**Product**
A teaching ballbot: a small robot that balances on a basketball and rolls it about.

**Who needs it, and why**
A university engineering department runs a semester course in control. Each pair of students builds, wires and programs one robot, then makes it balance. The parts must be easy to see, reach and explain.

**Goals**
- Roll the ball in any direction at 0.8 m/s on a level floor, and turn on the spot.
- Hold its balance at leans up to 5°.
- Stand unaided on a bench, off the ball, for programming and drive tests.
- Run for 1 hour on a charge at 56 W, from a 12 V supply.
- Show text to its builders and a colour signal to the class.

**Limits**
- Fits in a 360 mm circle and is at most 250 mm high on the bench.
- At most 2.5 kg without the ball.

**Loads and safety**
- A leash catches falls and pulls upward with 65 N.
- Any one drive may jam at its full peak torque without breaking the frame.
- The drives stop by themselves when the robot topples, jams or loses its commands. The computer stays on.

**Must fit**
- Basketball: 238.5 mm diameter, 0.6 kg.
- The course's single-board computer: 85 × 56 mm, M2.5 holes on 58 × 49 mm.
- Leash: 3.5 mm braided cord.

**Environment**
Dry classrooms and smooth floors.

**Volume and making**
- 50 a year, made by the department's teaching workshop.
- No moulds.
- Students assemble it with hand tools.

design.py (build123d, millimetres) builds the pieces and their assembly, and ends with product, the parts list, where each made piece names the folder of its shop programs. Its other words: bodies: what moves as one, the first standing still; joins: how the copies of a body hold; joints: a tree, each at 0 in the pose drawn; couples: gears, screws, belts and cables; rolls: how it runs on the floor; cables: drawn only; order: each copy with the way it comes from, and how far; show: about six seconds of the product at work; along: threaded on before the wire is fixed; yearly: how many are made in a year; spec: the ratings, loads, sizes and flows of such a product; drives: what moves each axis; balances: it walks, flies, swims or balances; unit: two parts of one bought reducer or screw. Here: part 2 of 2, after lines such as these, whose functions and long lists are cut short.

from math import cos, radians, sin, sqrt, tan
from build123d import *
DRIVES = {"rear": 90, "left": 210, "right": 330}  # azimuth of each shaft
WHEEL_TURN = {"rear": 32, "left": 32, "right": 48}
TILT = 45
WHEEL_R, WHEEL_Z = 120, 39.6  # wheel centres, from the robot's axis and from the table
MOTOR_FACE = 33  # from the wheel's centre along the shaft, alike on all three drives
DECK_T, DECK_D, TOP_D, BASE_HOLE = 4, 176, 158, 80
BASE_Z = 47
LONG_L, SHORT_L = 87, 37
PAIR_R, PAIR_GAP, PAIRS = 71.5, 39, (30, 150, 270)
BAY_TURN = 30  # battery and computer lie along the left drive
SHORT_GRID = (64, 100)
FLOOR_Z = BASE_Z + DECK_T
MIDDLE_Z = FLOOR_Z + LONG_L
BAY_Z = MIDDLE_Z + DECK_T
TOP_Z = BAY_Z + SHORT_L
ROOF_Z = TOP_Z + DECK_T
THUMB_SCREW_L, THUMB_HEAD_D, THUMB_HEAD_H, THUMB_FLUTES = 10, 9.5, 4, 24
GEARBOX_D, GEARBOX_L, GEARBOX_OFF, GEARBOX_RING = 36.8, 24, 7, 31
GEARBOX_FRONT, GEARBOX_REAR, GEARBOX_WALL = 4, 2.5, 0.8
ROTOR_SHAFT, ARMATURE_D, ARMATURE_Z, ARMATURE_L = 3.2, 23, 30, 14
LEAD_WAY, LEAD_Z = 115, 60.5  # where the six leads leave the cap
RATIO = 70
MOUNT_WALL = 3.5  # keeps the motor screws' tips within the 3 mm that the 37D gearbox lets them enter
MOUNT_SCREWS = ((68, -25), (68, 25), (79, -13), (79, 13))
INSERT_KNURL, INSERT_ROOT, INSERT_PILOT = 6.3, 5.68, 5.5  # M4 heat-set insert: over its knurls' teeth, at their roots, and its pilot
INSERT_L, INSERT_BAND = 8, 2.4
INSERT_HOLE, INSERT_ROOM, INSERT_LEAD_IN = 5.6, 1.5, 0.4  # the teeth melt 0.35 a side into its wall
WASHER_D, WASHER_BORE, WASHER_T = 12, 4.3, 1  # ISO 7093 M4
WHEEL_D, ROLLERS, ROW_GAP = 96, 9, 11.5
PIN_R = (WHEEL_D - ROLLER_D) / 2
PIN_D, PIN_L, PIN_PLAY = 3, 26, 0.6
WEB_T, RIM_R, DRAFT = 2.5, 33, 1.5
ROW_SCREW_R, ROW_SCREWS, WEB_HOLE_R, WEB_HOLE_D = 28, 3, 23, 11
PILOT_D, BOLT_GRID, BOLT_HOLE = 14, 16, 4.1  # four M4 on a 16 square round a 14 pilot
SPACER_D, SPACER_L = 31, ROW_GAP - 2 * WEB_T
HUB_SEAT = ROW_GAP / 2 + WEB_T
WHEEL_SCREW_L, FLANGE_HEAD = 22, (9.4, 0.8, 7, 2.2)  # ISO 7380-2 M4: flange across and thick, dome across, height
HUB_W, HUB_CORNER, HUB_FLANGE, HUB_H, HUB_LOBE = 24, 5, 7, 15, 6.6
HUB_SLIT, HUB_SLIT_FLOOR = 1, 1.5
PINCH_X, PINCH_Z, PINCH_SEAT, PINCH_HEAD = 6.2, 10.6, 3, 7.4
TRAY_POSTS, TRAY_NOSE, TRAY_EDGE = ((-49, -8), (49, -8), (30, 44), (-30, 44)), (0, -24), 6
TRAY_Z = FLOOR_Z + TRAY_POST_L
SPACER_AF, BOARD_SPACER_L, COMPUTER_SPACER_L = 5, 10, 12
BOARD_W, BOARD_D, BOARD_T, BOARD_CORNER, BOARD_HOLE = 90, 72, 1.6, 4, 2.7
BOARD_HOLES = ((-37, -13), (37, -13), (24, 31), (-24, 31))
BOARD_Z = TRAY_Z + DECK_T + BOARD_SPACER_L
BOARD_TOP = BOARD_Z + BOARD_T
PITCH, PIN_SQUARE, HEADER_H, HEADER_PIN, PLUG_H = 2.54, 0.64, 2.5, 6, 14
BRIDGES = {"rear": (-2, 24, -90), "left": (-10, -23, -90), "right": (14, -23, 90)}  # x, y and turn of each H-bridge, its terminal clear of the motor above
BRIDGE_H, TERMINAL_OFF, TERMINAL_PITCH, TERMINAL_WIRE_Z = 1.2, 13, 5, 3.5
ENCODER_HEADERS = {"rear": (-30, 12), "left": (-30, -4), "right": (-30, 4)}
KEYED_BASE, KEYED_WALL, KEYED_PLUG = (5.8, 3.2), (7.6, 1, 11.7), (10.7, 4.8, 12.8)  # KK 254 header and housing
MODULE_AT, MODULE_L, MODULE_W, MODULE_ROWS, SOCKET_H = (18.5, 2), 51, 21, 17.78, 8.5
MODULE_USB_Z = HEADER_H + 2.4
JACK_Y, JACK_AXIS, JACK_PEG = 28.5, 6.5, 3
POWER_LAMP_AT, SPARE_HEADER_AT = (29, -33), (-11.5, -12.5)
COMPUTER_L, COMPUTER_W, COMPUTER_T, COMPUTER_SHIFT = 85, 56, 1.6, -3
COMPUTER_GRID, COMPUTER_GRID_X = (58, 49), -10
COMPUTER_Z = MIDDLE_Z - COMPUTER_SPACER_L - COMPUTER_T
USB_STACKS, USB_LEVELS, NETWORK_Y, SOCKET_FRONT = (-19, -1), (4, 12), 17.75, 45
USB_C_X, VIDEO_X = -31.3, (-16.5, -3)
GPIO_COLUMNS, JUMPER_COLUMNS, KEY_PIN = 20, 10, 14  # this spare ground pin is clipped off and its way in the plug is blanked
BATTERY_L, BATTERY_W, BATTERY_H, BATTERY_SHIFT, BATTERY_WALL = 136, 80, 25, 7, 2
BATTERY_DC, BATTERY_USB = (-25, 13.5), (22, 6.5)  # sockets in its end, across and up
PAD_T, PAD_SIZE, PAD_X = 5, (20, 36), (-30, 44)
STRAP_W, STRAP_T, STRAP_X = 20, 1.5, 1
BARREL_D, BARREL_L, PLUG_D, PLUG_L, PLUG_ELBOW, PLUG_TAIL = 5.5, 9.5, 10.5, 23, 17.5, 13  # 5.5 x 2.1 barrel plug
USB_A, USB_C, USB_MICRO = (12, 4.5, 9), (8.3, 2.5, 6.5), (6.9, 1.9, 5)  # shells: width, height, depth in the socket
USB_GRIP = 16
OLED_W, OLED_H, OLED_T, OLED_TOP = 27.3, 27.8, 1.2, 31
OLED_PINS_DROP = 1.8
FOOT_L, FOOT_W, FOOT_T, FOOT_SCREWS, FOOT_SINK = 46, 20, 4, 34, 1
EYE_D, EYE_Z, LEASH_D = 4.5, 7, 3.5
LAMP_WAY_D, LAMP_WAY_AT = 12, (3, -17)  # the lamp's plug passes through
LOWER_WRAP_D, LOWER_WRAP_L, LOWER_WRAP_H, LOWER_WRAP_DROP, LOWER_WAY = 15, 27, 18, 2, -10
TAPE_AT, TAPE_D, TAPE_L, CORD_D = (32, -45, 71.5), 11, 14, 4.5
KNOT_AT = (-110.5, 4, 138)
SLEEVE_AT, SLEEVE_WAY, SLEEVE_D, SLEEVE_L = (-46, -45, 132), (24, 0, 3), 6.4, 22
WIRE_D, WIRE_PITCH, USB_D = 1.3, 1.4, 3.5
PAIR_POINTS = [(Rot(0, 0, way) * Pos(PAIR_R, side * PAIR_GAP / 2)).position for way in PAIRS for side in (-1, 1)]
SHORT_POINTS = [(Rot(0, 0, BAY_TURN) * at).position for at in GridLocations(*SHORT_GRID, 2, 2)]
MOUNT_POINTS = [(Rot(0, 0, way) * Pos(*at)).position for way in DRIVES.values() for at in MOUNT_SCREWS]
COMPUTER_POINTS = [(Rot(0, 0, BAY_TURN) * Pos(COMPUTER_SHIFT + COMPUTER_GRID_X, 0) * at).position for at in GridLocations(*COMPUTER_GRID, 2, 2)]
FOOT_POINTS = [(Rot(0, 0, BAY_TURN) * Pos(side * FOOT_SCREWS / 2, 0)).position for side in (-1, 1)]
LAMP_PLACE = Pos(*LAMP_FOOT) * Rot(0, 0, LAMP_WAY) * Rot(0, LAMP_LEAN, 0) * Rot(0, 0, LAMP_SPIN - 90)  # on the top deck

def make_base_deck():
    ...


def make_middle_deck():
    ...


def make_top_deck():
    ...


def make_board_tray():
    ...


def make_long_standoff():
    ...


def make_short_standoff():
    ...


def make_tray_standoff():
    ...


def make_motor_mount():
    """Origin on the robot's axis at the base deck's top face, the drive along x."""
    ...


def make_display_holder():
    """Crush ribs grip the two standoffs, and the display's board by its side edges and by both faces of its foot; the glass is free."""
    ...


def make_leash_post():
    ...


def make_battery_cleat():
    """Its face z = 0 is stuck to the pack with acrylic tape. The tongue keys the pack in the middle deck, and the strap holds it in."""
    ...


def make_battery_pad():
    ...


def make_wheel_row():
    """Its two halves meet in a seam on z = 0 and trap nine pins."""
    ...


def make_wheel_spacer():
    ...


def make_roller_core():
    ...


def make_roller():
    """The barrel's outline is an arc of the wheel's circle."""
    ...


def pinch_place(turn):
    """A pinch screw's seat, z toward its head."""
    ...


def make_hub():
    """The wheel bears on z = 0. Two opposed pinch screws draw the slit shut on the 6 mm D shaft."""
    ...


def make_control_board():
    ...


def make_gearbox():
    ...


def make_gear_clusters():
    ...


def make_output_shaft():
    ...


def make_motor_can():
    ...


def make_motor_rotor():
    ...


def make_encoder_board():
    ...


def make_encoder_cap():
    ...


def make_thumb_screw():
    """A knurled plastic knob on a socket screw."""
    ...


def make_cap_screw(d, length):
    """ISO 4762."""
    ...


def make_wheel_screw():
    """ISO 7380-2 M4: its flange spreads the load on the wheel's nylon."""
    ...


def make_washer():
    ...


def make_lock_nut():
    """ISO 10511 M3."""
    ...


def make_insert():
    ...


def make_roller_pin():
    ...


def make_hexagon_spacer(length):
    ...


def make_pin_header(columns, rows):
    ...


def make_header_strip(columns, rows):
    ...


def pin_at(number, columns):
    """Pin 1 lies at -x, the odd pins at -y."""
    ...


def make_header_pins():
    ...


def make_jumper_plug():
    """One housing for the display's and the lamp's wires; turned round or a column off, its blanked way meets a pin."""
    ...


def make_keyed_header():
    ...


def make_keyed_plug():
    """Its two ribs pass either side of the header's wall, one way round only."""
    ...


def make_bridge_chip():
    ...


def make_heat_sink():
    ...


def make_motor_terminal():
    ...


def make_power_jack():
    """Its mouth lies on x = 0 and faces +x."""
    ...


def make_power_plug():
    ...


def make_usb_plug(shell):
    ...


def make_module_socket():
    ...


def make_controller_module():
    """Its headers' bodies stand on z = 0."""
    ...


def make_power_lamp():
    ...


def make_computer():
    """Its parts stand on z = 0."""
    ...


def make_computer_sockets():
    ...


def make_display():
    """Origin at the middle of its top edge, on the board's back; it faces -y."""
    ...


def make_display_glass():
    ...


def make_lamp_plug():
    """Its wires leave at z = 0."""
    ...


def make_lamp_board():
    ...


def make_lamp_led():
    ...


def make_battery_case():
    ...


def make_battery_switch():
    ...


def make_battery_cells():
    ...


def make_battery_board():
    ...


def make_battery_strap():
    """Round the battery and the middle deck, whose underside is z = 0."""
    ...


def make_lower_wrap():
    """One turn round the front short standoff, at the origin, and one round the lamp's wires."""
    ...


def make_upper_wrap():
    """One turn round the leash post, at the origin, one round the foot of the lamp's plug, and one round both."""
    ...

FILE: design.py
def make_cord_tape():
    with BuildPart() as tape:
        Cylinder(TAPE_D / 2 - 0.5, TAPE_L)
        with Locations(*((0, 0, k * TAPE_L / 3) for k in (-1, 0, 1))):
            Cone(TAPE_D / 2 - 0.4, TAPE_D / 2, TAPE_L / 3)
        Cylinder(CORD_D / 2, TAPE_L, mode=Mode.SUBTRACT)
    return tape.part


def make_lead_sleeve():
    with BuildPart() as sleeve:
        Cylinder(SLEEVE_D / 2, SLEEVE_L)
        Cylinder(SLEEVE_D / 2 - 0.5, SLEEVE_L, mode=Mode.SUBTRACT)
    return sleeve.part


def make_leash_knot():
    with BuildPart() as knot:
        with Locations(Pos(0.8, 0, 1.6) * Rot(0, -20, 0), Pos(-0.8, 0, -1.6) * Rot(0, -20, 0)):
            Torus(4.4, LEASH_D / 2 + 0.15)
    return knot.part


# ---------------------------------------------------------------- places
FLIP = Rot(180, 0, 0)
BAY = Rot(0, 0, BAY_TURN)
AXLES = {name: Rot(0, 0, way) * Pos(WHEEL_R, 0, WHEEL_Z) * Rot(0, -TILT, 0) for name, way in DRIVES.items()}
WHEELS = {name: AXLES[name] * Rot(0, 0, WHEEL_TURN[name]) for name in DRIVES}
FACES = [axle * Pos(0, 0, MOTOR_FACE) for axle in AXLES.values()]
MOTORS = [face * Pos(GEARBOX_OFF, 0, 0) for face in FACES]
HUBS = [wheel * Pos(0, 0, HUB_SEAT) for wheel in WHEELS.values()]
ROWS = [wheel * row for wheel in WHEELS.values() for row in (Pos(0, 0, -ROW_GAP / 2), Pos(0, 0, ROW_GAP / 2) * Rot(0, 180, 0))]  # staggered, their nuts toward each other
ROLLER_PLACES = [row * at * Rot(90, 0, 0) for row in ROWS for at in PolarLocations(PIN_R, ROLLERS)]
ROW_SCREW_PLACES = [row * at for row in ROWS for at in PolarLocations(ROW_SCREW_R, ROW_SCREWS, 60)]
ON_BOARD = Pos(0, 0, BOARD_TOP)
BRIDGE_PLACES = [ON_BOARD * Pos(x, y) * Rot(0, 0, turn) for x, y, turn in BRIDGES.values()]
TERMINALS = [bridge * Pos(0, -TERMINAL_OFF) for bridge in BRIDGE_PLACES]
ENCODER_PLACES = [ON_BOARD * Pos(*at) for at in ENCODER_HEADERS.values()]
MODULE = ON_BOARD * Pos(*MODULE_AT, SOCKET_H)
JACK = ON_BOARD * Pos(BOARD_W / 2, JACK_Y)
COMPUTER = BAY * Pos(COMPUTER_SHIFT, 0, COMPUTER_Z) * FLIP
GPIO = COMPUTER * Pos(COMPUTER_GRID_X, COMPUTER_GRID[1] / 2)
GPIO_PLUG = GPIO * Pos((JUMPER_COLUMNS - GPIO_COLUMNS) / 2 * PITCH, 0, HEADER_H)
BATTERY = BAY * Pos(BATTERY_SHIFT, 0, BAY_Z + PAD_T)
ALONG_X = Location(Plane.YZ)
POWER_PLUGS = [JACK * Pos(0, 0, JACK_AXIS) * ALONG_X * Rot(0, 0, 90), BATTERY * Pos(BATTERY_L / 2, *BATTERY_DC) * ALONG_X * Rot(0, 0, -90)]
USB_A_PLUGS = [COMPUTER * Pos(SOCKET_FRONT, USB_STACKS[1], USB_LEVELS[0]) * ALONG_X, BATTERY * Pos(BATTERY_L / 2, *BATTERY_USB) * ALONG_X]
USB_C_PLUG = COMPUTER * Pos(USB_C_X, -COMPUTER_W / 2 - 1, 1.6) * Rot(90, 0, 0)
USB_MICRO_PLUG = MODULE * Pos(MODULE_L / 2 + 1, 0, MODULE_USB_Z) * ALONG_X
HOLDER = Pos(0, -PAIR_R, FLOOR_Z)
DISPLAY = HOLDER * Pos(0, 0, OLED_TOP)
DISPLAY_PLUG = DISPLAY * Pos(0, KEYED_BASE[1], -OLED_PINS_DROP) * Rot(-90, 0, 0)
ROOF = Pos(0, 0, ROOF_Z)
LAMP = ROOF * LAMP_PLACE
FRONT_POST = BAY * Pos(-SHORT_GRID[0] / 2, -SHORT_GRID[1] / 2, TOP_Z)
SLEEVE = Location(Plane(SLEEVE_AT, z_dir=SLEEVE_WAY))


def spot(place, x=0, y=0, z=0):
    return (place * Pos(x, y, z)).position


def along(place, z=1):
    return [round(v, 5) for v in spot(place, z=z) - place.position]


def cable(d, finish, corners):
    """A cable from corner to corner, each corner rounded as widely as its two legs allow."""
    points = [Vector(c) for c in corners]
    legs = [b - a for a, b in zip(points, points[1:])]
    bends = [0, *(tan(radians(a.get_angle(b)) / 2) + 1e-6 for a, b in zip(legs, legs[1:])), 0]
    radii = [0.98 * leg.length / (a + b) for leg, a, b in zip(legs, bends, bends[1:])]
    through = [(points[0], legs[0])]
    for k in range(1, len(legs)):
        back, before, after = bends[k] * min(radii[k - 1], radii[k]), legs[k - 1].normalized(), legs[k].normalized()
        through += [(points[k] - before * back, before), (points[k] + after * back, after)] if back > 0.3 else []
    through.append((points[-1], legs[-1]))
    kept = [t for t, last in zip(through, [None, *through]) if not last or (t[0] - last[0]).length > 1 or t is through[-1]]
    if (kept[-1][0] - kept[-2][0]).length < 1:
        del kept[-2]
    return {"d": d, "finish": finish, "through": [["frame", list(p), list(way.normalized())] for p, way in kept]}


def beside(corners, shift):
    """The corners of a wire that keeps its place in a bundle."""
    points, shift = [Vector(c) for c in corners], Vector(shift)
    ways = [(b - a).normalized() for a, b in zip(points, points[1:])]
    out = [points[0] + shift]
    for point, before, after in zip(points[1:], ways, [*ways[1:], ways[-1]]):
        mitre = (before + after).normalized()
        shift -= before * (shift.dot(mitre) / before.dot(mitre))
        out.append(point + shift)
    return out


def motor_leads(motor, terminal, header, trunk, to_terminal, to_header):
    mouth = motor * Pos(0, 0, LEAD_Z) * Rot(0, 0, LEAD_WAY)
    trunk = [spot(mouth, 12), spot(mouth, 29), *trunk]
    seats = [spot(mouth, 0, y * WIRE_PITCH, z * WIRE_PITCH) - mouth.position for y in (-1, 0, 1) for z in (-0.5, 0.5)]
    power = [cable(WIRE_D, colour + " plastic", [*beside([*trunk, *to_terminal], seat), *(spot(terminal, side * TERMINAL_PITCH / 2, y, TERMINAL_WIRE_Z) for y in (-13, -0.9))])
             for colour, seat, side in zip(("red", "black"), seats, (-1, 1))]
    signal = [cable(WIRE_D, colour + " plastic", [*beside([*trunk, *to_header], seat), *(spot(header, (k - 1.5) * PITCH, 0, KEYED_BASE[1] + KEYED_PLUG[2] + z) for z in (8.5, 0))])
              for k, (colour, seat) in enumerate(zip(("green", "blue", "yellow", "white"), seats[2:]))]
    return power + signal


def jumpers(colours, far_plug, far_pitch, trunk, pins):
    """Four wires from a far plug's back to these pins of the computer's header."""
    trunk, shift = [far_plug.position, *trunk], spot(far_plug, WIRE_PITCH) - far_plug.position
    return [cable(WIRE_D, colour + " plastic", [spot(far_plug, (k - 1.5) * far_pitch), *beside(trunk, shift * (k - 1.5))[1:], *(spot(GPIO_PLUG, *pin_at(number, JUMPER_COLUMNS), PLUG_H + z) for z in (7, 0))])
            for k, (colour, number) in enumerate(zip(colours, pins))]


def in_bay(*points):
    return [spot(BAY, *point) for point in points]


# Rails. 12 V: the pack (3S lithium-ion, 10 A, its own switch, which stops everything), by the 4.5 mm cord to the control board's 8 A jack, 8 A fuse and suppressor.
#   5 V: the pack's USB outlet, 3 A, by a USB lead to the computer. 5 V: the control board's regulator, 0.2 A, for the controller module and the encoders.
#   3.3 V: the board's second regulator, 0.25 A, for the inertial sensor, the gauge, the encoder buffer and the bridges' current reference; the computer's header, for the display and the lamp.
# Each motor: its own 6 A H-bridge and 10 A screw terminal, by the red and black leads; 2.2 A at rated torque, 5.1 A at peak torque (on a charged pack), 150 rpm at full duty.
#   The bridges limit the current by themselves, at any duty and in reversal, from resistors that give the three one budget and fold a lasting current back:
#   one wheel alone gets 5.3 A (peak torque), falling in 0.2 s to 2.2 A (rated torque, and all that a jammed motor takes);
#   all three at once get 2.3 A each (rated torque), falling to 1.4 A each (a quarter of stall, 0.6 N m). A wheel slips on the ball at about 0.5 N m.
#   So jack and fuse carry 3 x 2.3 + 0.2 = 7.1 A at most and 4.4 A for long; with the computer's 0.75 A the cells give 7.9 A at most.
# Stopping: the bridges run only while the controller holds their wake line high, through the drive switch at the control board's left edge; the computer stays on.
#   The controller reads each motor's current and the bridges' fault line. It drops the wake line on a fault, at 30 degrees of lean,
#   after 1 s of current without encoder counts, after 0.2 s without a command, and when its watchdog runs out.
# Each encoder: green (ground), blue (5 V), yellow and white (A, B) to its header, the buffer and the controller module.
# Controller module to computer: USB. Display and lamp: four jumpers each (3.3 V, ground, SDA, SCL), keyed at both ends. There is no brake, fan or stop button.
CABLES = [
    *motor_leads(MOTORS[0], TERMINALS[0], ENCODER_PLACES[0], [(-31, 36, 103)], [(-31, 30, 92)], [(-31, 26, 103)]),
    *motor_leads(MOTORS[1], TERMINALS[1], ENCODER_PLACES[1],
                 [(-24, -58, 112), (-34, -63, 127), (-62, -63, 123), spot(SLEEVE, z=-21), spot(SLEEVE, z=22), (-27, -57, 122), (-22, -49, 98)], [(-33, -36, 93)], [(-25, -28, 101)]),
    *motor_leads(MOTORS[2], TERMINALS[2], ENCODER_PLACES[2], [(42, 7, 102)], [(35, -8, 100), (41, -14, 91)], [(27, -17, 99), (6, -24, 104), (-14, -8, 104)]),
    *jumpers(("black", "red", "blue", "yellow"), DISPLAY_PLUG * Pos(0, 0, KEYED_PLUG[2]), PITCH,
             [(0, -47, FLOOR_Z + OLED_TOP - OLED_PINS_DROP), (3, -45, 95), (19, -40, 93), (12, -26, 97), (-2, -38, 99)], (9, 1, 5, 3)),
    *jumpers(("orange", "blue", "yellow", "green"), LAMP, WIRE_PITCH,
             [spot(LAMP, z=-5.5), (LAMP_WAY_AT[0], LAMP_WAY_AT[1] + 1, 188), (LAMP_WAY_AT[0] + 3, LAMP_WAY_AT[1] + 3, 176), *in_bay((-42, -30, 176), (-42, -50, 175), (-42, -50, 154)),
              (-25, -91, 147), (-33, -88, 122), (-36, -76, 106), (-13, -52, 103)], (17, 15, 16, 20)),
    cable(CORD_D, "black rubber", [spot(POWER_PLUGS[1], 0, PLUG_TAIL, PLUG_ELBOW), *in_bay((92.5, 60, 160.5), (-5, 58, 160.5), (-5, 58, 134)), (-48, 30, 102), (-46, -10, 92), (-41, -47, 79),
                                   (5, -45, TAPE_AT[2]), (22, -45, TAPE_AT[2]), (39, -45, TAPE_AT[2]), (47.5, -45, TAPE_AT[2]), (57, -27, 77), (62.5, -8, 85), spot(POWER_PLUGS[0], 0, PLUG_TAIL, PLUG_ELBOW)]),
    cable(USB_D, "black rubber", [spot(USB_A_PLUGS[1], z=USB_GRIP), spot(USB_A_PLUGS[1], z=USB_GRIP + 13), *in_bay((100, 60, 153.5), (5, 58, 153.5), (5, 58, 124), (-14, 58, 116)),
                                  spot(USB_C_PLUG, z=USB_GRIP + 16), spot(USB_C_PLUG, z=USB_GRIP)]),
    cable(USB_D, "black rubber", [spot(USB_A_PLUGS[0], z=USB_GRIP), spot(USB_A_PLUGS[0], z=USB_GRIP + 14), (88, 22, 118), (88, -35, 112), (96, -72, 92), (78, -86, 89), (66, -62, 113),
                                  (68, -42, 135), (70, -10, 122), spot(USB_MICRO_PLUG, z=USB_GRIP + 15), spot(USB_MICRO_PLUG, z=USB_GRIP)]),
    cable(LEASH_D, "white fabric", [(-95, 98, 1.8), (-82, 12, 1.8), (-110, 4, 54), (-108.7, 4, 125), (-108.7, 4, 150), (-97, 1, 180), (-70, 0, 196), (-18, 0, ROOF_Z + EYE_Z + 2), (-10, 0, ROOF_Z + EYE_Z),
                                    (22, 0, ROOF_Z + EYE_Z), (22, 25, 191), (0, 21, 195), (-24, 13, 217), (-48, 12, 204), (-90, 8, 192), (-112.3, 4, 163), (-112.3, 4, 120), (-116, 8, 50), (-92, 12, 1.8), (-108, 96, 1.8)]),
]

if __name__ == "__main__":
    m25x8, m25x6, m3x6, m3x8, m3x10, m3x12, m4x12, m4x14 = (make_cap_screw(*size) for size in ((2.5, 8), (2.5, 6), (3, 6), (3, 8), (3, 10), (3, 12), (4, 12), (4, 14)))
    thumb_screw, wheel_screw, nut, washer, insert, pin = make_thumb_screw(), make_wheel_screw(), make_lock_nut(), make_washer(), make_insert(), make_roller_pin()
    long_standoff, short_standoff, tray_standoff = make_long_standoff(), make_short_standoff(), make_tray_standoff()
    mount, hub, row, spacer, core, roller = make_motor_mount(), make_hub(), make_wheel_row(), make_wheel_spacer(), make_roller_core(), make_roller()
    gearbox, clusters, shaft, can, rotor = make_gearbox(), make_gear_clusters(), make_output_shaft(), make_motor_can(), make_motor_rotor()
    encoder, cap, chip, sink, terminal = make_encoder_board(), make_encoder_cap(), make_bridge_chip(), make_heat_sink(), make_motor_terminal()
    board_spacer, computer_spacer, pad = make_hexagon_spacer(BOARD_SPACER_L), make_hexagon_spacer(COMPUTER_SPACER_L), make_battery_pad()
    header, plug, socket = make_keyed_header(), make_keyed_plug(), make_module_socket()
    power_plug, usb_plug = make_power_plug(), make_usb_plug(USB_A)
    at = lambda points, z: [Pos(*tuple(point)[:2], z) for point in points]
    assembly = Compound(children=[
        Pos(0, 0, BASE_Z) * make_base_deck(),  # Base deck-1
        Pos(0, 0, MIDDLE_Z) * make_middle_deck(),  # Middle deck-1
        Pos(0, 0, TOP_Z) * make_top_deck(),  # Top deck-1
        *[place * long_standoff for place in at(PAIR_POINTS, FLOOR_Z)],  # Long standoff
        *[place * short_standoff for place in at(SHORT_POINTS, BAY_Z)],  # Short standoff
        *[place * thumb_screw for place in at(PAIR_POINTS, BAY_Z) + at(SHORT_POINTS, ROOF_Z)],  # Thumb screw
        *[place * FLIP * m3x10 for place in at(PAIR_POINTS, BASE_Z) + at(SHORT_POINTS, MIDDLE_Z)],  # Standoff screw
        *[place * FLIP * m4x12 for place in at(MOUNT_POINTS, BASE_Z - WASHER_T)],  # Mount screw
        *[place * FLIP * washer for place in at(MOUNT_POINTS, BASE_Z)],  # Mount washer
        *[Rot(0, 0, way) * Pos(0, 0, FLOOR_Z) * mount for way in DRIVES.values()],  # Motor mount
        *[place * FLIP * insert for place in at(MOUNT_POINTS, FLOOR_Z)],  # Mount insert
        *[face * gearbox for face in FACES],  # Gearbox
        *[face * clusters for face in FACES],  # Gear clusters
        *[wheel * Pos(0, 0, MOTOR_FACE) * shaft for wheel in WHEELS.values()],  # Output shaft
        *[motor * can for motor in MOTORS],  # Motor can
        *[motor * rotor for motor in MOTORS],  # Motor rotor
        *[motor * encoder for motor in MOTORS],  # Encoder board
        *[motor * cap for motor in MOTORS],  # Encoder cap
        *[motor * Pos(0, 0, -MOUNT_WALL) * hole * FLIP * m3x6 for motor in MOTORS for hole in PolarLocations(GEARBOX_RING / 2, 6, 30)],  # Motor screw
        *[place * hub for place in HUBS],  # Hub
        *[place * pinch_place(turn) * m4x14 for place in HUBS for turn in (0, 180)],  # Pinch screw
        *[place * row for place in ROWS],  # Wheel row
        *[wheel * Pos(0, 0, -SPACER_L / 2) * spacer for wheel in WHEELS.values()],  # Wheel spacer
        *[wheel * Pos(0, 0, -HUB_SEAT) * hole * FLIP * wheel_screw for wheel in WHEELS.values() for hole in GridLocations(BOLT_GRID, BOLT_GRID, 2, 2)],  # Wheel screw
        *[place * Pos(0, 0, -WEB_T) * FLIP * m3x10 for place in ROW_SCREW_PLACES],  # Row screw
        *[place * Pos(0, 0, WEB_T) * nut for place in ROW_SCREW_PLACES],  # Row nut
        *[place * Pos(0, 0, -PIN_L / 2) * pin for place in ROLLER_PLACES],  # Roller pin
        *[place * core for place in ROLLER_PLACES],  # Roller core
        *[place * roller for place in ROLLER_PLACES],  # Roller
        Pos(0, 0, TRAY_Z) * make_board_tray(),  # Board tray-1
        *[place * tray_standoff for place in at(TRAY_POSTS, FLOOR_Z)],  # Tray standoff
        *[place * m3x8 for place in [foot * FLIP for foot in at(TRAY_POSTS, BASE_Z)] + at(TRAY_POSTS, TRAY_Z + DECK_T)],  # Tray screw
        *[place * board_spacer for place in at(BOARD_HOLES, TRAY_Z + DECK_T)],  # Board spacer
        *[place * computer_spacer for place in at(COMPUTER_POINTS, MIDDLE_Z - COMPUTER_SPACER_L)],  # Computer spacer
        *[place * m25x8 for place in [foot * FLIP for foot in at(BOARD_HOLES, TRAY_Z)] + at(COMPUTER_POINTS, BAY_Z)],  # Spacer screw
        *[place * m25x6 for place in at(BOARD_HOLES, BOARD_TOP) + [foot * FLIP for foot in at(COMPUTER_POINTS, COMPUTER_Z)]],  # Board screw
        Pos(0, 0, BOARD_Z) * make_control_board(),  # Control board-1
        *[place * chip for place in BRIDGE_PLACES],  # Bridge chip
        *[place * Pos(0, 0, BRIDGE_H) * sink for place in BRIDGE_PLACES],  # Heat sink
        *[place * terminal for place in TERMINALS],  # Motor terminal
        *[place * header for place in ENCODER_PLACES],  # Encoder header
        *[place * Pos(0, 0, KEYED_BASE[1]) * plug for place in ENCODER_PLACES],  # Encoder plug
        *[MODULE * Pos(0, side * MODULE_ROWS / 2, -SOCKET_H) * socket for side in (-1, 1)],  # Module socket
        MODULE * make_controller_module(),  # Controller module-1
        JACK * make_power_jack(),  # Power jack-1
        ON_BOARD * Pos(*POWER_LAMP_AT) * make_power_lamp(),  # Power lamp-1
        ON_BOARD * Pos(*SPARE_HEADER_AT) * make_pin_header(4, 1),  # Spare header-1
        COMPUTER * make_computer(),  # Computer-1
        COMPUTER * make_computer_sockets(),  # Computer sockets-1
        GPIO * make_header_strip(GPIO_COLUMNS, 2),  # Computer header-1
        GPIO * make_header_pins(),  # Computer pins-1
        GPIO_PLUG * make_jumper_plug(),  # Jumper plug-1
        *[place * power_plug for place in POWER_PLUGS],  # Power plug
        *[place * usb_plug for place in USB_A_PLUGS],  # USB A plug
        USB_C_PLUG * make_usb_plug(USB_C),  # USB C plug-1
        USB_MICRO_PLUG * make_usb_plug(USB_MICRO),  # USB micro plug-1
        HOLDER * make_display_holder(),  # Display holder-1
        DISPLAY * make_display(),  # Display-1
        DISPLAY * make_display_glass(),  # Display glass-1
        DISPLAY_PLUG * plug,  # Display plug-1
        *[BAY * Pos(x, 0, BAY_Z) * pad for x in PAD_X],  # Battery pad
        BATTERY * FLIP * make_battery_cleat(),  # Battery cleat-1
        BATTERY * make_battery_case(),  # Battery-1
        BATTERY * make_battery_cells(),  # Battery cells-1
        BATTERY * make_battery_board(),  # Battery board-1
        BATTERY * make_battery_switch(),  # Battery switch-1
        BAY * Pos(STRAP_X, 0, MIDDLE_Z) * make_battery_strap(),  # Battery strap-1
        ROOF * make_leash_post(),  # Leash post-1
        *[place * FLIP * m3x12 for place in at(FOOT_POINTS, TOP_Z)],  # Post screw
        *[place * nut for place in at(FOOT_POINTS, ROOF_Z + FOOT_T - FOOT_SINK)],  # Post nut
        LAMP * make_lamp_plug(),  # Lamp plug-1
        LAMP * make_lamp_board(),  # Lamp board-1
        LAMP * make_lamp_led(),  # Lamp-1
        ROOF * make_upper_wrap(),  # Upper wrap-1
        FRONT_POST * Pos(0, 0, -LOWER_WRAP_DROP) * make_lower_wrap(),  # Lower wrap-1
        Pos(*TAPE_AT) * ALONG_X * make_cord_tape(),  # Cord tape-1
        SLEEVE * make_lead_sleeve(),  # Lead sleeve-1
        Pos(*KNOT_AT) * make_leash_knot(),  # Leash knot-1
    ])


# ---------------------------------------------------------------- product
def copies(piece, count, group=0):
    return [f"{piece}-{group * count + k + 1}" for k in range(count)]


def made(folder, material, finish, **more):
    return {"folder": folder, "material": material, "finish": finish, **more}


def bought(name, material, finish, grams, **more):
    return {"bought": name, "material": material, "finish": finish, "grams": grams, **more}


def screw(size):
    return {"bought": "ISO4762 " + size, "finish": "blackened steel"}


def thread(d, start, end, male=False):
    return {"male": male, "d": d, "pitch": {2.5: 0.45, 3: 0.5, 4: 0.7}[d], "from": list(start), "to": list(end)}


def put(names, way=None, travel=30):
    step = {"put": [names] if isinstance(names, str) else names}
    return {**step, "from": way, "travel": travel} if way else step


def in_place(name, how):
    return {"put": [name], "in_place": how}


ABOVE, BELOW = [0, 0, 1], [0, 0, -1]
MOTOR_PARTS = ("Gearbox", "Gear clusters", "Output shaft", "Motor can", "Motor rotor", "Encoder board", "Encoder cap")
WHEEL_PARTS = {"Wheel row": 2, "Wheel spacer": 1, "Row screw": 2 * ROW_SCREWS, "Row nut": 2 * ROW_SCREWS, "Roller pin": 2 * ROLLERS, "Roller core": 2 * ROLLERS, "Roller": 2 * ROLLERS}


def wheel_steps(k, name):
    outward = along(HUBS[k], -1)
    return [{"group": name + " wheel set", "steps": [
        put(f"Hub-{k + 1}"), put([copy for part, count in WHEEL_PARTS.items() for copy in copies(part, count, k)], outward), put(copies("Wheel screw", 4, k), outward)]},
        put(f"@{name} wheel set", outward),
        *(put(pinch, along(HUBS[k] * pinch_place(turn)), 20) for pinch, turn in zip(copies("Pinch screw", 2, k), (0, 180)))]


def drive_steps(k, name):
    """With the drive bolted down, its red and black leads are clamped in their terminal from above."""
    count = len(MOUNT_SCREWS)
    return [{"group": name + " drive", "steps": [
        put(f"Motor mount-{k + 1}"), put(copies("Mount insert", count, k), BELOW, 12), put([f"{part}-{k + 1}" for part in MOTOR_PARTS], along(FACES[k]), 55),
        put(copies("Motor screw", 6, k), along(FACES[k], -1), 12)]},
        put(f"@{name} drive", [cos(radians(DRIVES[name])), sin(radians(DRIVES[name])), 0], 60), put(copies("Mount washer", count, k), BELOW, 5), put(copies("Mount screw", count, k), BELOW, 15)]


GEARMOTOR = "gear motor 37 mm, 12 V 10 W brushed, 70:1 metal spur gearbox, 150 rpm, 64 count Hall encoder"
OMNIWHEEL = "double-row omniwheel 96 mm, 18 rubber rollers, 14 bore, four holes on a 16 square"
SINGLE_BOARD = "Raspberry Pi 4 B single-board computer, 5 V 6 W, with memory card"
PACK = "lithium-ion battery pack 12 V 6000 mAh, 3S2P, 10 A continuous, with protection board, thermistor, switch and 5 V USB outlet"
OLED = "OLED display module 0.96 inch, 128 x 64, I2C, 3.3 V 0.1 W, with keyed header"
RGB_LAMP = "RGB LED module, 8 mm, I2C, 3.3 V 0.2 W, with keyed header"
ON_THE_BOARD = [*copies("Bridge chip", 3), *copies("Motor terminal", 3), *copies("Encoder header", 3), *copies("Module socket", 2), "Power jack-1", "Power lamp-1", "Spare header-1"]
ROLLER_NAMES = [f"{name} roller {n + 1}" for name in DRIVES for n in range(2 * ROLLERS)]
RATED, PEAK, RPM = 0.98, 2.45, 150

product = {
    "name": "Ball-bot with three omniwheels",
    "yearly": 50,
    "pieces": {
        "Base deck": made("base_deck", "PC", "#16130f plastic"),
        "Middle deck": made("middle_deck", "acrylic", "#151540 plastic"),
        "Top deck": made("top_deck", "acrylic", "#d9c21a plastic"),
        "Board tray": made("board_tray", "acrylic", "#d9690f plastic"),
        "Long standoff": made("long_standoff", "aluminium 6061-T6", "aluminium"),
        "Short standoff": made("short_standoff", "aluminium 6061-T6", "aluminium"),
        "Tray standoff": made("tray_standoff", "aluminium 6061-T6", "aluminium"),
        "Motor mount": made("motor_mount", "PETG", "#85858a plastic"),
        "Display holder": made("display_holder", "PETG", "#e3cc45 plastic"),
        "Leash post": made("leash_post", "PETG", "black plastic"),
        "Battery cleat": made("battery_cleat", "PETG", "black plastic"),
        "Battery pad": made("battery_pad", "rubber EPDM", "black rubber"),
        "Control board": made("control_board", "FR4", "#14161a plastic"),
        "Gearbox": bought(GEARMOTOR, "steel", "steel", 58, threads=[thread(3, spot(Pos(GEARBOX_OFF, 0) * hole), spot(Pos(GEARBOX_OFF, 0) * hole, z=GEARBOX_FRONT)) for hole in PolarLocations(GEARBOX_RING / 2, 6, 30)]),
        "Gear clusters": bought(GEARMOTOR, "steel", "steel", 9),
        "Output shaft": bought(GEARMOTOR, "steel", "steel", 16),
        "Motor can": bought(GEARMOTOR, "steel", "zinc steel", 70),
        "Motor rotor": bought(GEARMOTOR, "steel", "copper", 46),
        "Encoder board": bought(GEARMOTOR, "FR4", "green plastic", 3),
        "Encoder cap": bought(GEARMOTOR, "ABS", "black plastic", 3),

        "Hub": bought("clamping hub for a 6 mm D shaft, four M4 on a 16 square, 14 pilot", "aluminium", "aluminium", 13,
                      threads=[*(thread(4, hole.position, spot(hole, z=HUB_FLANGE)) for hole in GridLocations(BOLT_GRID, BOLT_GRID, 2, 2)),
                               *(thread(4, spot(pinch_place(turn), z=-PINCH_SEAT - HUB_SLIT / 2), spot(pinch_place(turn), z=-PINCH_SEAT - HUB_W / 2)) for turn in (0, 180))]),
        "Wheel row": bought(OMNIWHEEL, "PA6-GF30", "#1c1c1e plastic", 35.6),
        "Wheel spacer": bought(OMNIWHEEL, "PA6-GF30", "black plastic", 4.9),
        "Row screw": bought(OMNIWHEEL, "steel", "blackened steel", 1, threads=[thread(3, (0, 0, 0), (0, 0, -10), True)]),
        "Row nut": bought(OMNIWHEEL, "steel", "blackened steel", 0.5, threads=[thread(3, (0, 0, 0), (0, 0, 4))]),
        "Roller pin": bought(OMNIWHEEL, "steel", "steel", 1.4),
        "Roller core": bought(OMNIWHEEL, "PA6", "black plastic", 0.6),
        "Roller": bought(OMNIWHEEL, "rubber NR", "black rubber", 1.5),
        "Thumb screw": bought("knurled thumb screw M3 x 10, plastic head 9.5 x 4", "steel", "black plastic", 1.2, threads=[thread(3, (0, 0, 0), (0, 0, -THUMB_SCREW_L), True)]),
        "Standoff screw": screw("M3x10"),
        "Mount screw": screw("M4x12"),
        "Mount washer": bought("large or penny washer ISO7093 M4, 12 x 1, zinc steel", "steel", "zinc steel", 0.8),
        # Screws that shake have a dry nylon locking patch: liquid thread locker would craze the PETG, the acrylic and the polycarbonate.
        # Motor screws take 0.12 N m, 14 MPa under their heads; the gearbox's off-centre boss keys it in the mount. Wheel screws take 1 N m, 22 MPa under their flanges.
        "Motor screw": screw("M3x6"),
        "Pinch screw": {"bought": "ISO4762 M4x14", "finish": "zinc steel"},
        "Wheel screw": bought("flanged button head socket screw M4 x 22, ISO 7380-2", "steel", "blackened steel", 2.6, threads=[thread(4, (0, 0, 0), (0, 0, -WHEEL_SCREW_L), True)]),
        "Tray screw": screw("M3x8"),
        "Post screw": screw("M3x12"),
        "Spacer screw": screw("M2.5x8"),
        "Board screw": screw("M2.5x6"),
        "Post nut": {"bought": "ISO10511 M3", "finish": "blackened steel"},
        "Mount insert": bought(f"brass heat-set insert M4 x {INSERT_L}, knurled {INSERT_KNURL}, for a {INSERT_HOLE} hole", "brass", "brass", 1, threads=[thread(4, (0, 0, 0), (0, 0, -INSERT_L))]),
        "Board spacer": bought("hexagon standoff M2.5 x 10, female-female, 5 across flats, brass", "brass", "brass", 1.5, threads=[thread(2.5, (0, 0, 0), (0, 0, BOARD_SPACER_L))]),
        "Computer spacer": bought("hexagon standoff M2.5 x 12, female-female, 5 across flats, brass", "brass", "brass", 1.8, threads=[thread(2.5, (0, 0, 0), (0, 0, COMPUTER_SPACER_L))]),
        "Bridge chip": bought("DRV8874 H-bridge chip, 37 V 6 A", "PBT-GF30", "black plastic", 0.1),
        "Heat sink": bought("self-adhesive heat sink 9 x 9 x 5", "aluminium", "aluminium", 0.7),
        "Motor terminal": bought("screw terminal block, 2 poles, 5.0 pitch, 10 A", "PA6", "#1f6fc0 plastic", 1.6),
        "Encoder header": bought("keyed header KK 254, 1 x 4, with friction lock", "PA6", "black plastic", 0.5),
        "Encoder plug": bought("keyed crimp plug KK 254, 1 x 4", "PA6", "black plastic", 0.6),
        "Display plug": bought("keyed crimp plug KK 254, 1 x 4, on jumper wires", "PA6", "black plastic", 0.6),
        "Jumper plug": bought("crimp plug 2 x 10, 2.54 pitch, with a keying peg in one way", "PA6", "black plastic", 2.6),
        "Lamp plug": bought("keyed crimp plug 1 x 4, 2.54 pitch, in heat-shrink sleeve", "PA6", "black plastic", 0.8),
        "Spare header": bought("pin header 1 x 4, 2.54 pitch", "PBT-GF30", "black plastic", 0.3),
        "Module socket": bought("pin socket 1 x 20, 2.54 pitch", "PBT-GF30", "black plastic", 1.6),
        "Controller module": bought("Raspberry Pi Pico microcontroller module with headers, 5 V 0.3 W", "FR4", "#1d5c3a plastic", 6),
        "Power jack": bought("barrel socket 5.5 x 2.1 for boards, 24 V 8 A", "PBT-GF30", "black plastic", 3),
        "Power lamp": bought("blue LED, PLCC-2, 3 V 20 mA", "PC", "#2a50ff plastic", 0.1),
        "Computer": bought(SINGLE_BOARD, "FR4", "#1d5c3a plastic", 22),
        "Computer sockets": bought(SINGLE_BOARD, "steel", "steel", 19),
        "Computer header": bought(SINGLE_BOARD, "PBT-GF30", "black plastic", 2),
        "Computer pins": bought(SINGLE_BOARD, "brass", "steel", 1.2),
        "Power plug": bought("angled barrel plug 5.5 x 2.1, 8 A, moulded on its cord", "PVC", "black plastic", 6),
        "USB A plug": bought("USB A plug, moulded on its lead", "PVC", "black plastic", 5),
        "USB C plug": bought("USB C plug, moulded on its lead", "PVC", "black plastic", 2),
        "USB micro plug": bought("USB micro B plug, moulded on its lead", "PVC", "black plastic", 2),
        "Display": bought(OLED, "FR4", "#10121c plastic", 2),
        "Display glass": bought(OLED, "glass", "#05060f plastic", 2),
        "Battery": bought(PACK, "ABS", "#1b1b1d plastic", 64),
        "Battery cells": bought(PACK, "steel", "#3f7fbf plastic", 276),
        "Battery board": bought(PACK, "FR4", "green plastic", 10),
        "Battery switch": bought(PACK, "PA6", "black plastic", 3),
        "Battery strap": bought("hook-and-loop strap 20 wide", "fabric", "black fabric", 4),
        "Lower wrap": bought("hook-and-loop cable strap 18 wide", "fabric", "black fabric", 3),
        "Upper wrap": bought("hook-and-loop cable strap 10 wide", "fabric", "black fabric", 2),
        "Lamp board": bought(RGB_LAMP, "FR4", "#c9d6f0 plastic", 1),
        "Lamp": bought(RGB_LAMP, "PC", "#58c8ff plastic", 0.6),
        "Cord tape": bought("insulating tape, wound on the cord", "PVC", "black plastic", 1),
        "Lead sleeve": bought("heat-shrink sleeve 6.4 x 22", "rubber", "black rubber", 0.3),
        "Leash knot": bought("knot in the braided nylon cord", "fabric", "white fabric", 0.5),
    },
    "bodies": {
        "frame": ["Base deck-1"],
        **{name + " wheel": [f"Output shaft-{k + 1}", f"Hub-{k + 1}", f"Wheel spacer-{k + 1}", *copies("Pinch screw", 2, k), *copies("Wheel row", 2, k), *copies("Wheel screw", 4, k),
                             *copies("Row screw", 2 * ROW_SCREWS, k), *copies("Row nut", 2 * ROW_SCREWS, k), *copies("Roller pin", 2 * ROLLERS, k)] for k, name in enumerate(DRIVES)},
        **{name + " rotor": [f"Motor rotor-{k + 1}"] for k, name in enumerate(DRIVES)},
        **{name: [f"Roller core-{k + 1}", f"Roller-{k + 1}"] for k, name in enumerate(ROLLER_NAMES)},
    },
    "joins": [
        *([f"Mount insert-{k + 1}", f"Motor mount-{k // len(MOUNT_SCREWS) + 1}", "press"] for k in range(len(MOUNT_POINTS))),  # melted in by the workshop, held by their knurls
        *([f"Hub-{k}", f"Output shaft-{k}", "clamp"] for k in (1, 2, 3)),
        *([part, "Control board-1", "solder"] for part in ON_THE_BOARD),
        *([f"Heat sink-{k}", f"Bridge chip-{k}", "glue"] for k in (1, 2, 3)),
        # Plugs and the controller module hold by their sockets' sprung contacts, not by interference
        *([f"Encoder plug-{k}", f"Encoder header-{k}", "press"] for k in (1, 2, 3)),
        *(["Controller module-1", socket, "press"] for socket in copies("Module socket", 2)),
        ["Jumper plug-1", "Computer pins-1", "press"],
        ["Power plug-1", "Power jack-1", "press"], ["Power plug-2", "Battery-1", "press"],
        ["USB A plug-1", "Computer sockets-1", "press"], ["USB A plug-2", "Battery-1", "press"],
        ["USB C plug-1", "Computer sockets-1", "press"], ["USB micro plug-1", "Controller module-1", "press"],
        ["Display plug-1", "Display-1", "press"], ["Lamp board-1", "Lamp plug-1", "press"],
        # The computer and the battery come assembled
        *([part, "Computer-1", "solder"] for part in ("Computer sockets-1", "Computer pins-1")), ["Computer header-1", "Computer pins-1", "press"],
        *([part, "Battery-1", "glue"] for part in ("Battery cells-1", "Battery board-1")), ["Battery switch-1", "Battery-1", "press"],
        *(["Display holder-1", post, "press"] for post in copies("Long standoff", 6)[-2:]), ["Display-1", "Display holder-1", "press"],
        *([pad, "Middle deck-1", "glue"] for pad in copies("Battery pad", 2)), ["Battery cleat-1", "Battery-1", "glue"],
        # Straps and wraps close on themselves by hook and loop, with no knot
        ["Battery strap-1", "Battery-1", "tie"], ["Battery strap-1", "Middle deck-1", "tie"],
        ["Upper wrap-1", "Leash post-1", "tie"], ["Upper wrap-1", "Lamp plug-1", "tie"],
        ["Lower wrap-1", "Short standoff-1", "tie"],
    ],
    "joints": [
        *({"name": name + " wheel", "type": "hinge", "on": "frame", "moves": name + " wheel", "at": list(face.position), "axis": along(face)} for name, face in zip(DRIVES, FACES)),
        *({"name": name + " rotor", "type": "hinge", "on": "frame", "moves": name + " rotor", "at": list(spot(motor, z=ARMATURE_Z)), "axis": along(motor)} for name, motor in zip(DRIVES, MOTORS)),
        *({"name": name, "type": "hinge", "on": name.split()[0] + " wheel", "moves": name, "at": list(place.position), "axis": along(place)} for name, place in zip(ROLLER_NAMES, ROLLER_PLACES)),
    ],
    "couples": [{"follows": name + " rotor", "drive": name + " wheel", "ratio": RATIO, "between": [f"Motor rotor-{k + 1}", f"Output shaft-{k + 1}"], "unit": True} for k, name in enumerate(DRIVES)],
    "drives": [{"joint": name + " wheel", "by": [f"Motor can-{k + 1}", f"Motor rotor-{k + 1}"], "rated": RATED, "peak": PEAK, "speed": RPM * 6, "brake": False} for k, name in enumerate(DRIVES)],
    "balances": True,
    "rolls": {"along": [1, 0, 0], "wheels": [[name + " wheel", *copies("Roller", 2 * ROLLERS, k)] for k, name in enumerate(DRIVES)]},
    "cables": CABLES,
    "order": [
        put("Base deck-1"), put(copies("Tray standoff", 4), ABOVE), put(copies("Tray screw", 4), BELOW, 12),
        {"group": "tray", "steps": [put("Board tray-1"), put(copies("Board spacer", 4), ABOVE), put(copies("Spacer screw", 4), BELOW, 12)]},
        put("@tray", ABOVE), put(copies("Tray screw", 4, 1), ABOVE, 12),
        {"group": "controller", "steps": [put("Control board-1"), put(ON_THE_BOARD, ABOVE, 15), put(copies("Heat sink", 3), ABOVE, 15), put("Controller module-1", ABOVE, 15)]},
        put("@controller", ABOVE), put(copies("Board screw", 4), ABOVE, 15),
        put(["Power plug-1", "USB micro plug-1"], [1, 0, 0], 15), in_place("Cord tape-1", "wound"),
        *(step for k, name in enumerate(DRIVES) for step in drive_steps(k, name)),
        in_place("Lead sleeve-1", "threaded"), put(copies("Encoder plug", 3), ABOVE, 9),
        put(copies("Long standoff", 6), ABOVE), put(copies("Standoff screw", 6), BELOW, 15),
        put("Display holder-1", ABOVE, LONG_L + 5), put(["Display-1", "Display glass-1"], ABOVE),
        {"group": "upper bay", "steps": [
            put("Middle deck-1"), put(copies("Short standoff", 4), ABOVE), put(copies("Standoff screw", 10)[-4:], BELOW, 15),
            put(copies("Computer spacer", 4), BELOW), put(copies("Spacer screw", 4, 1), ABOVE, 12),
            put(copies("Battery pad", 2), ABOVE, 10), put(["Computer-1", "Computer sockets-1", "Computer header-1", "Computer pins-1"], BELOW), put(copies("Board screw", 4, 1), BELOW, 12),
            put("Jumper plug-1", BELOW, 10), put("USB A plug-1", along(USB_A_PLUGS[0]), 12), put("USB C plug-1", along(USB_C_PLUG), 10)]},
        put("@upper bay", ABOVE, 40), put(copies("Thumb screw", 6), ABOVE, 15),
        {"put": ["Display plug-1"], "path": [[0, 9, 0], [0, 0, 20], [0, -50, 0]]},  # in over the display, between the front standoffs
        {"group": "pack", "steps": [put(["Battery-1", "Battery cells-1", "Battery board-1", "Battery switch-1"]), put("Battery cleat-1", BELOW, 10)]},
        put("@pack", ABOVE, SHORT_L + 5), in_place("Battery strap-1", "threaded"), in_place("Lower wrap-1", "wound"),
        {"group": "top", "steps": [put("Top deck-1"), put("Leash post-1", ABOVE), put(copies("Post screw", 2), BELOW, 15), put(copies("Post nut", 2), ABOVE, 10)]},
        put("@top", ABOVE), put(copies("Thumb screw", 10)[-4:], ABOVE, 15),
        in_place("Upper wrap-1", "wound"), put("Lamp plug-1", along(LAMP), 15), put(["Lamp board-1", "Lamp-1"], along(LAMP), 12), in_place("Leash knot-1", "tied"),
        put(["Power plug-2", "USB A plug-2"], along(USB_A_PLUGS[1]), 12),
        *(step for k, name in enumerate(DRIVES) for step in wheel_steps(k, name)),
    ],
    "show": [
        {"light": True, "seconds": 0.5},
        {"move": {"roll": 450}, "seconds": 2.75},
        {"move": {"roll": 0}, "seconds": 2.75},
    ],
    # Mass (without the ball), power and running time are estimates. Loads: the peak torque on one of the three like drives, and the leash catching a fall with three times the weight.
    "spec": {"grams": 2200, "volts": 12, "watts": 56, "run_hours": 1,
             "loads": [{"joint": "left wheel", "newton_metres": PEAK}, {"on": "Leash post-1", "newtons": 65, "way": ABOVE, "at": [0, 0, ROOF_Z + EYE_Z]}]},
}
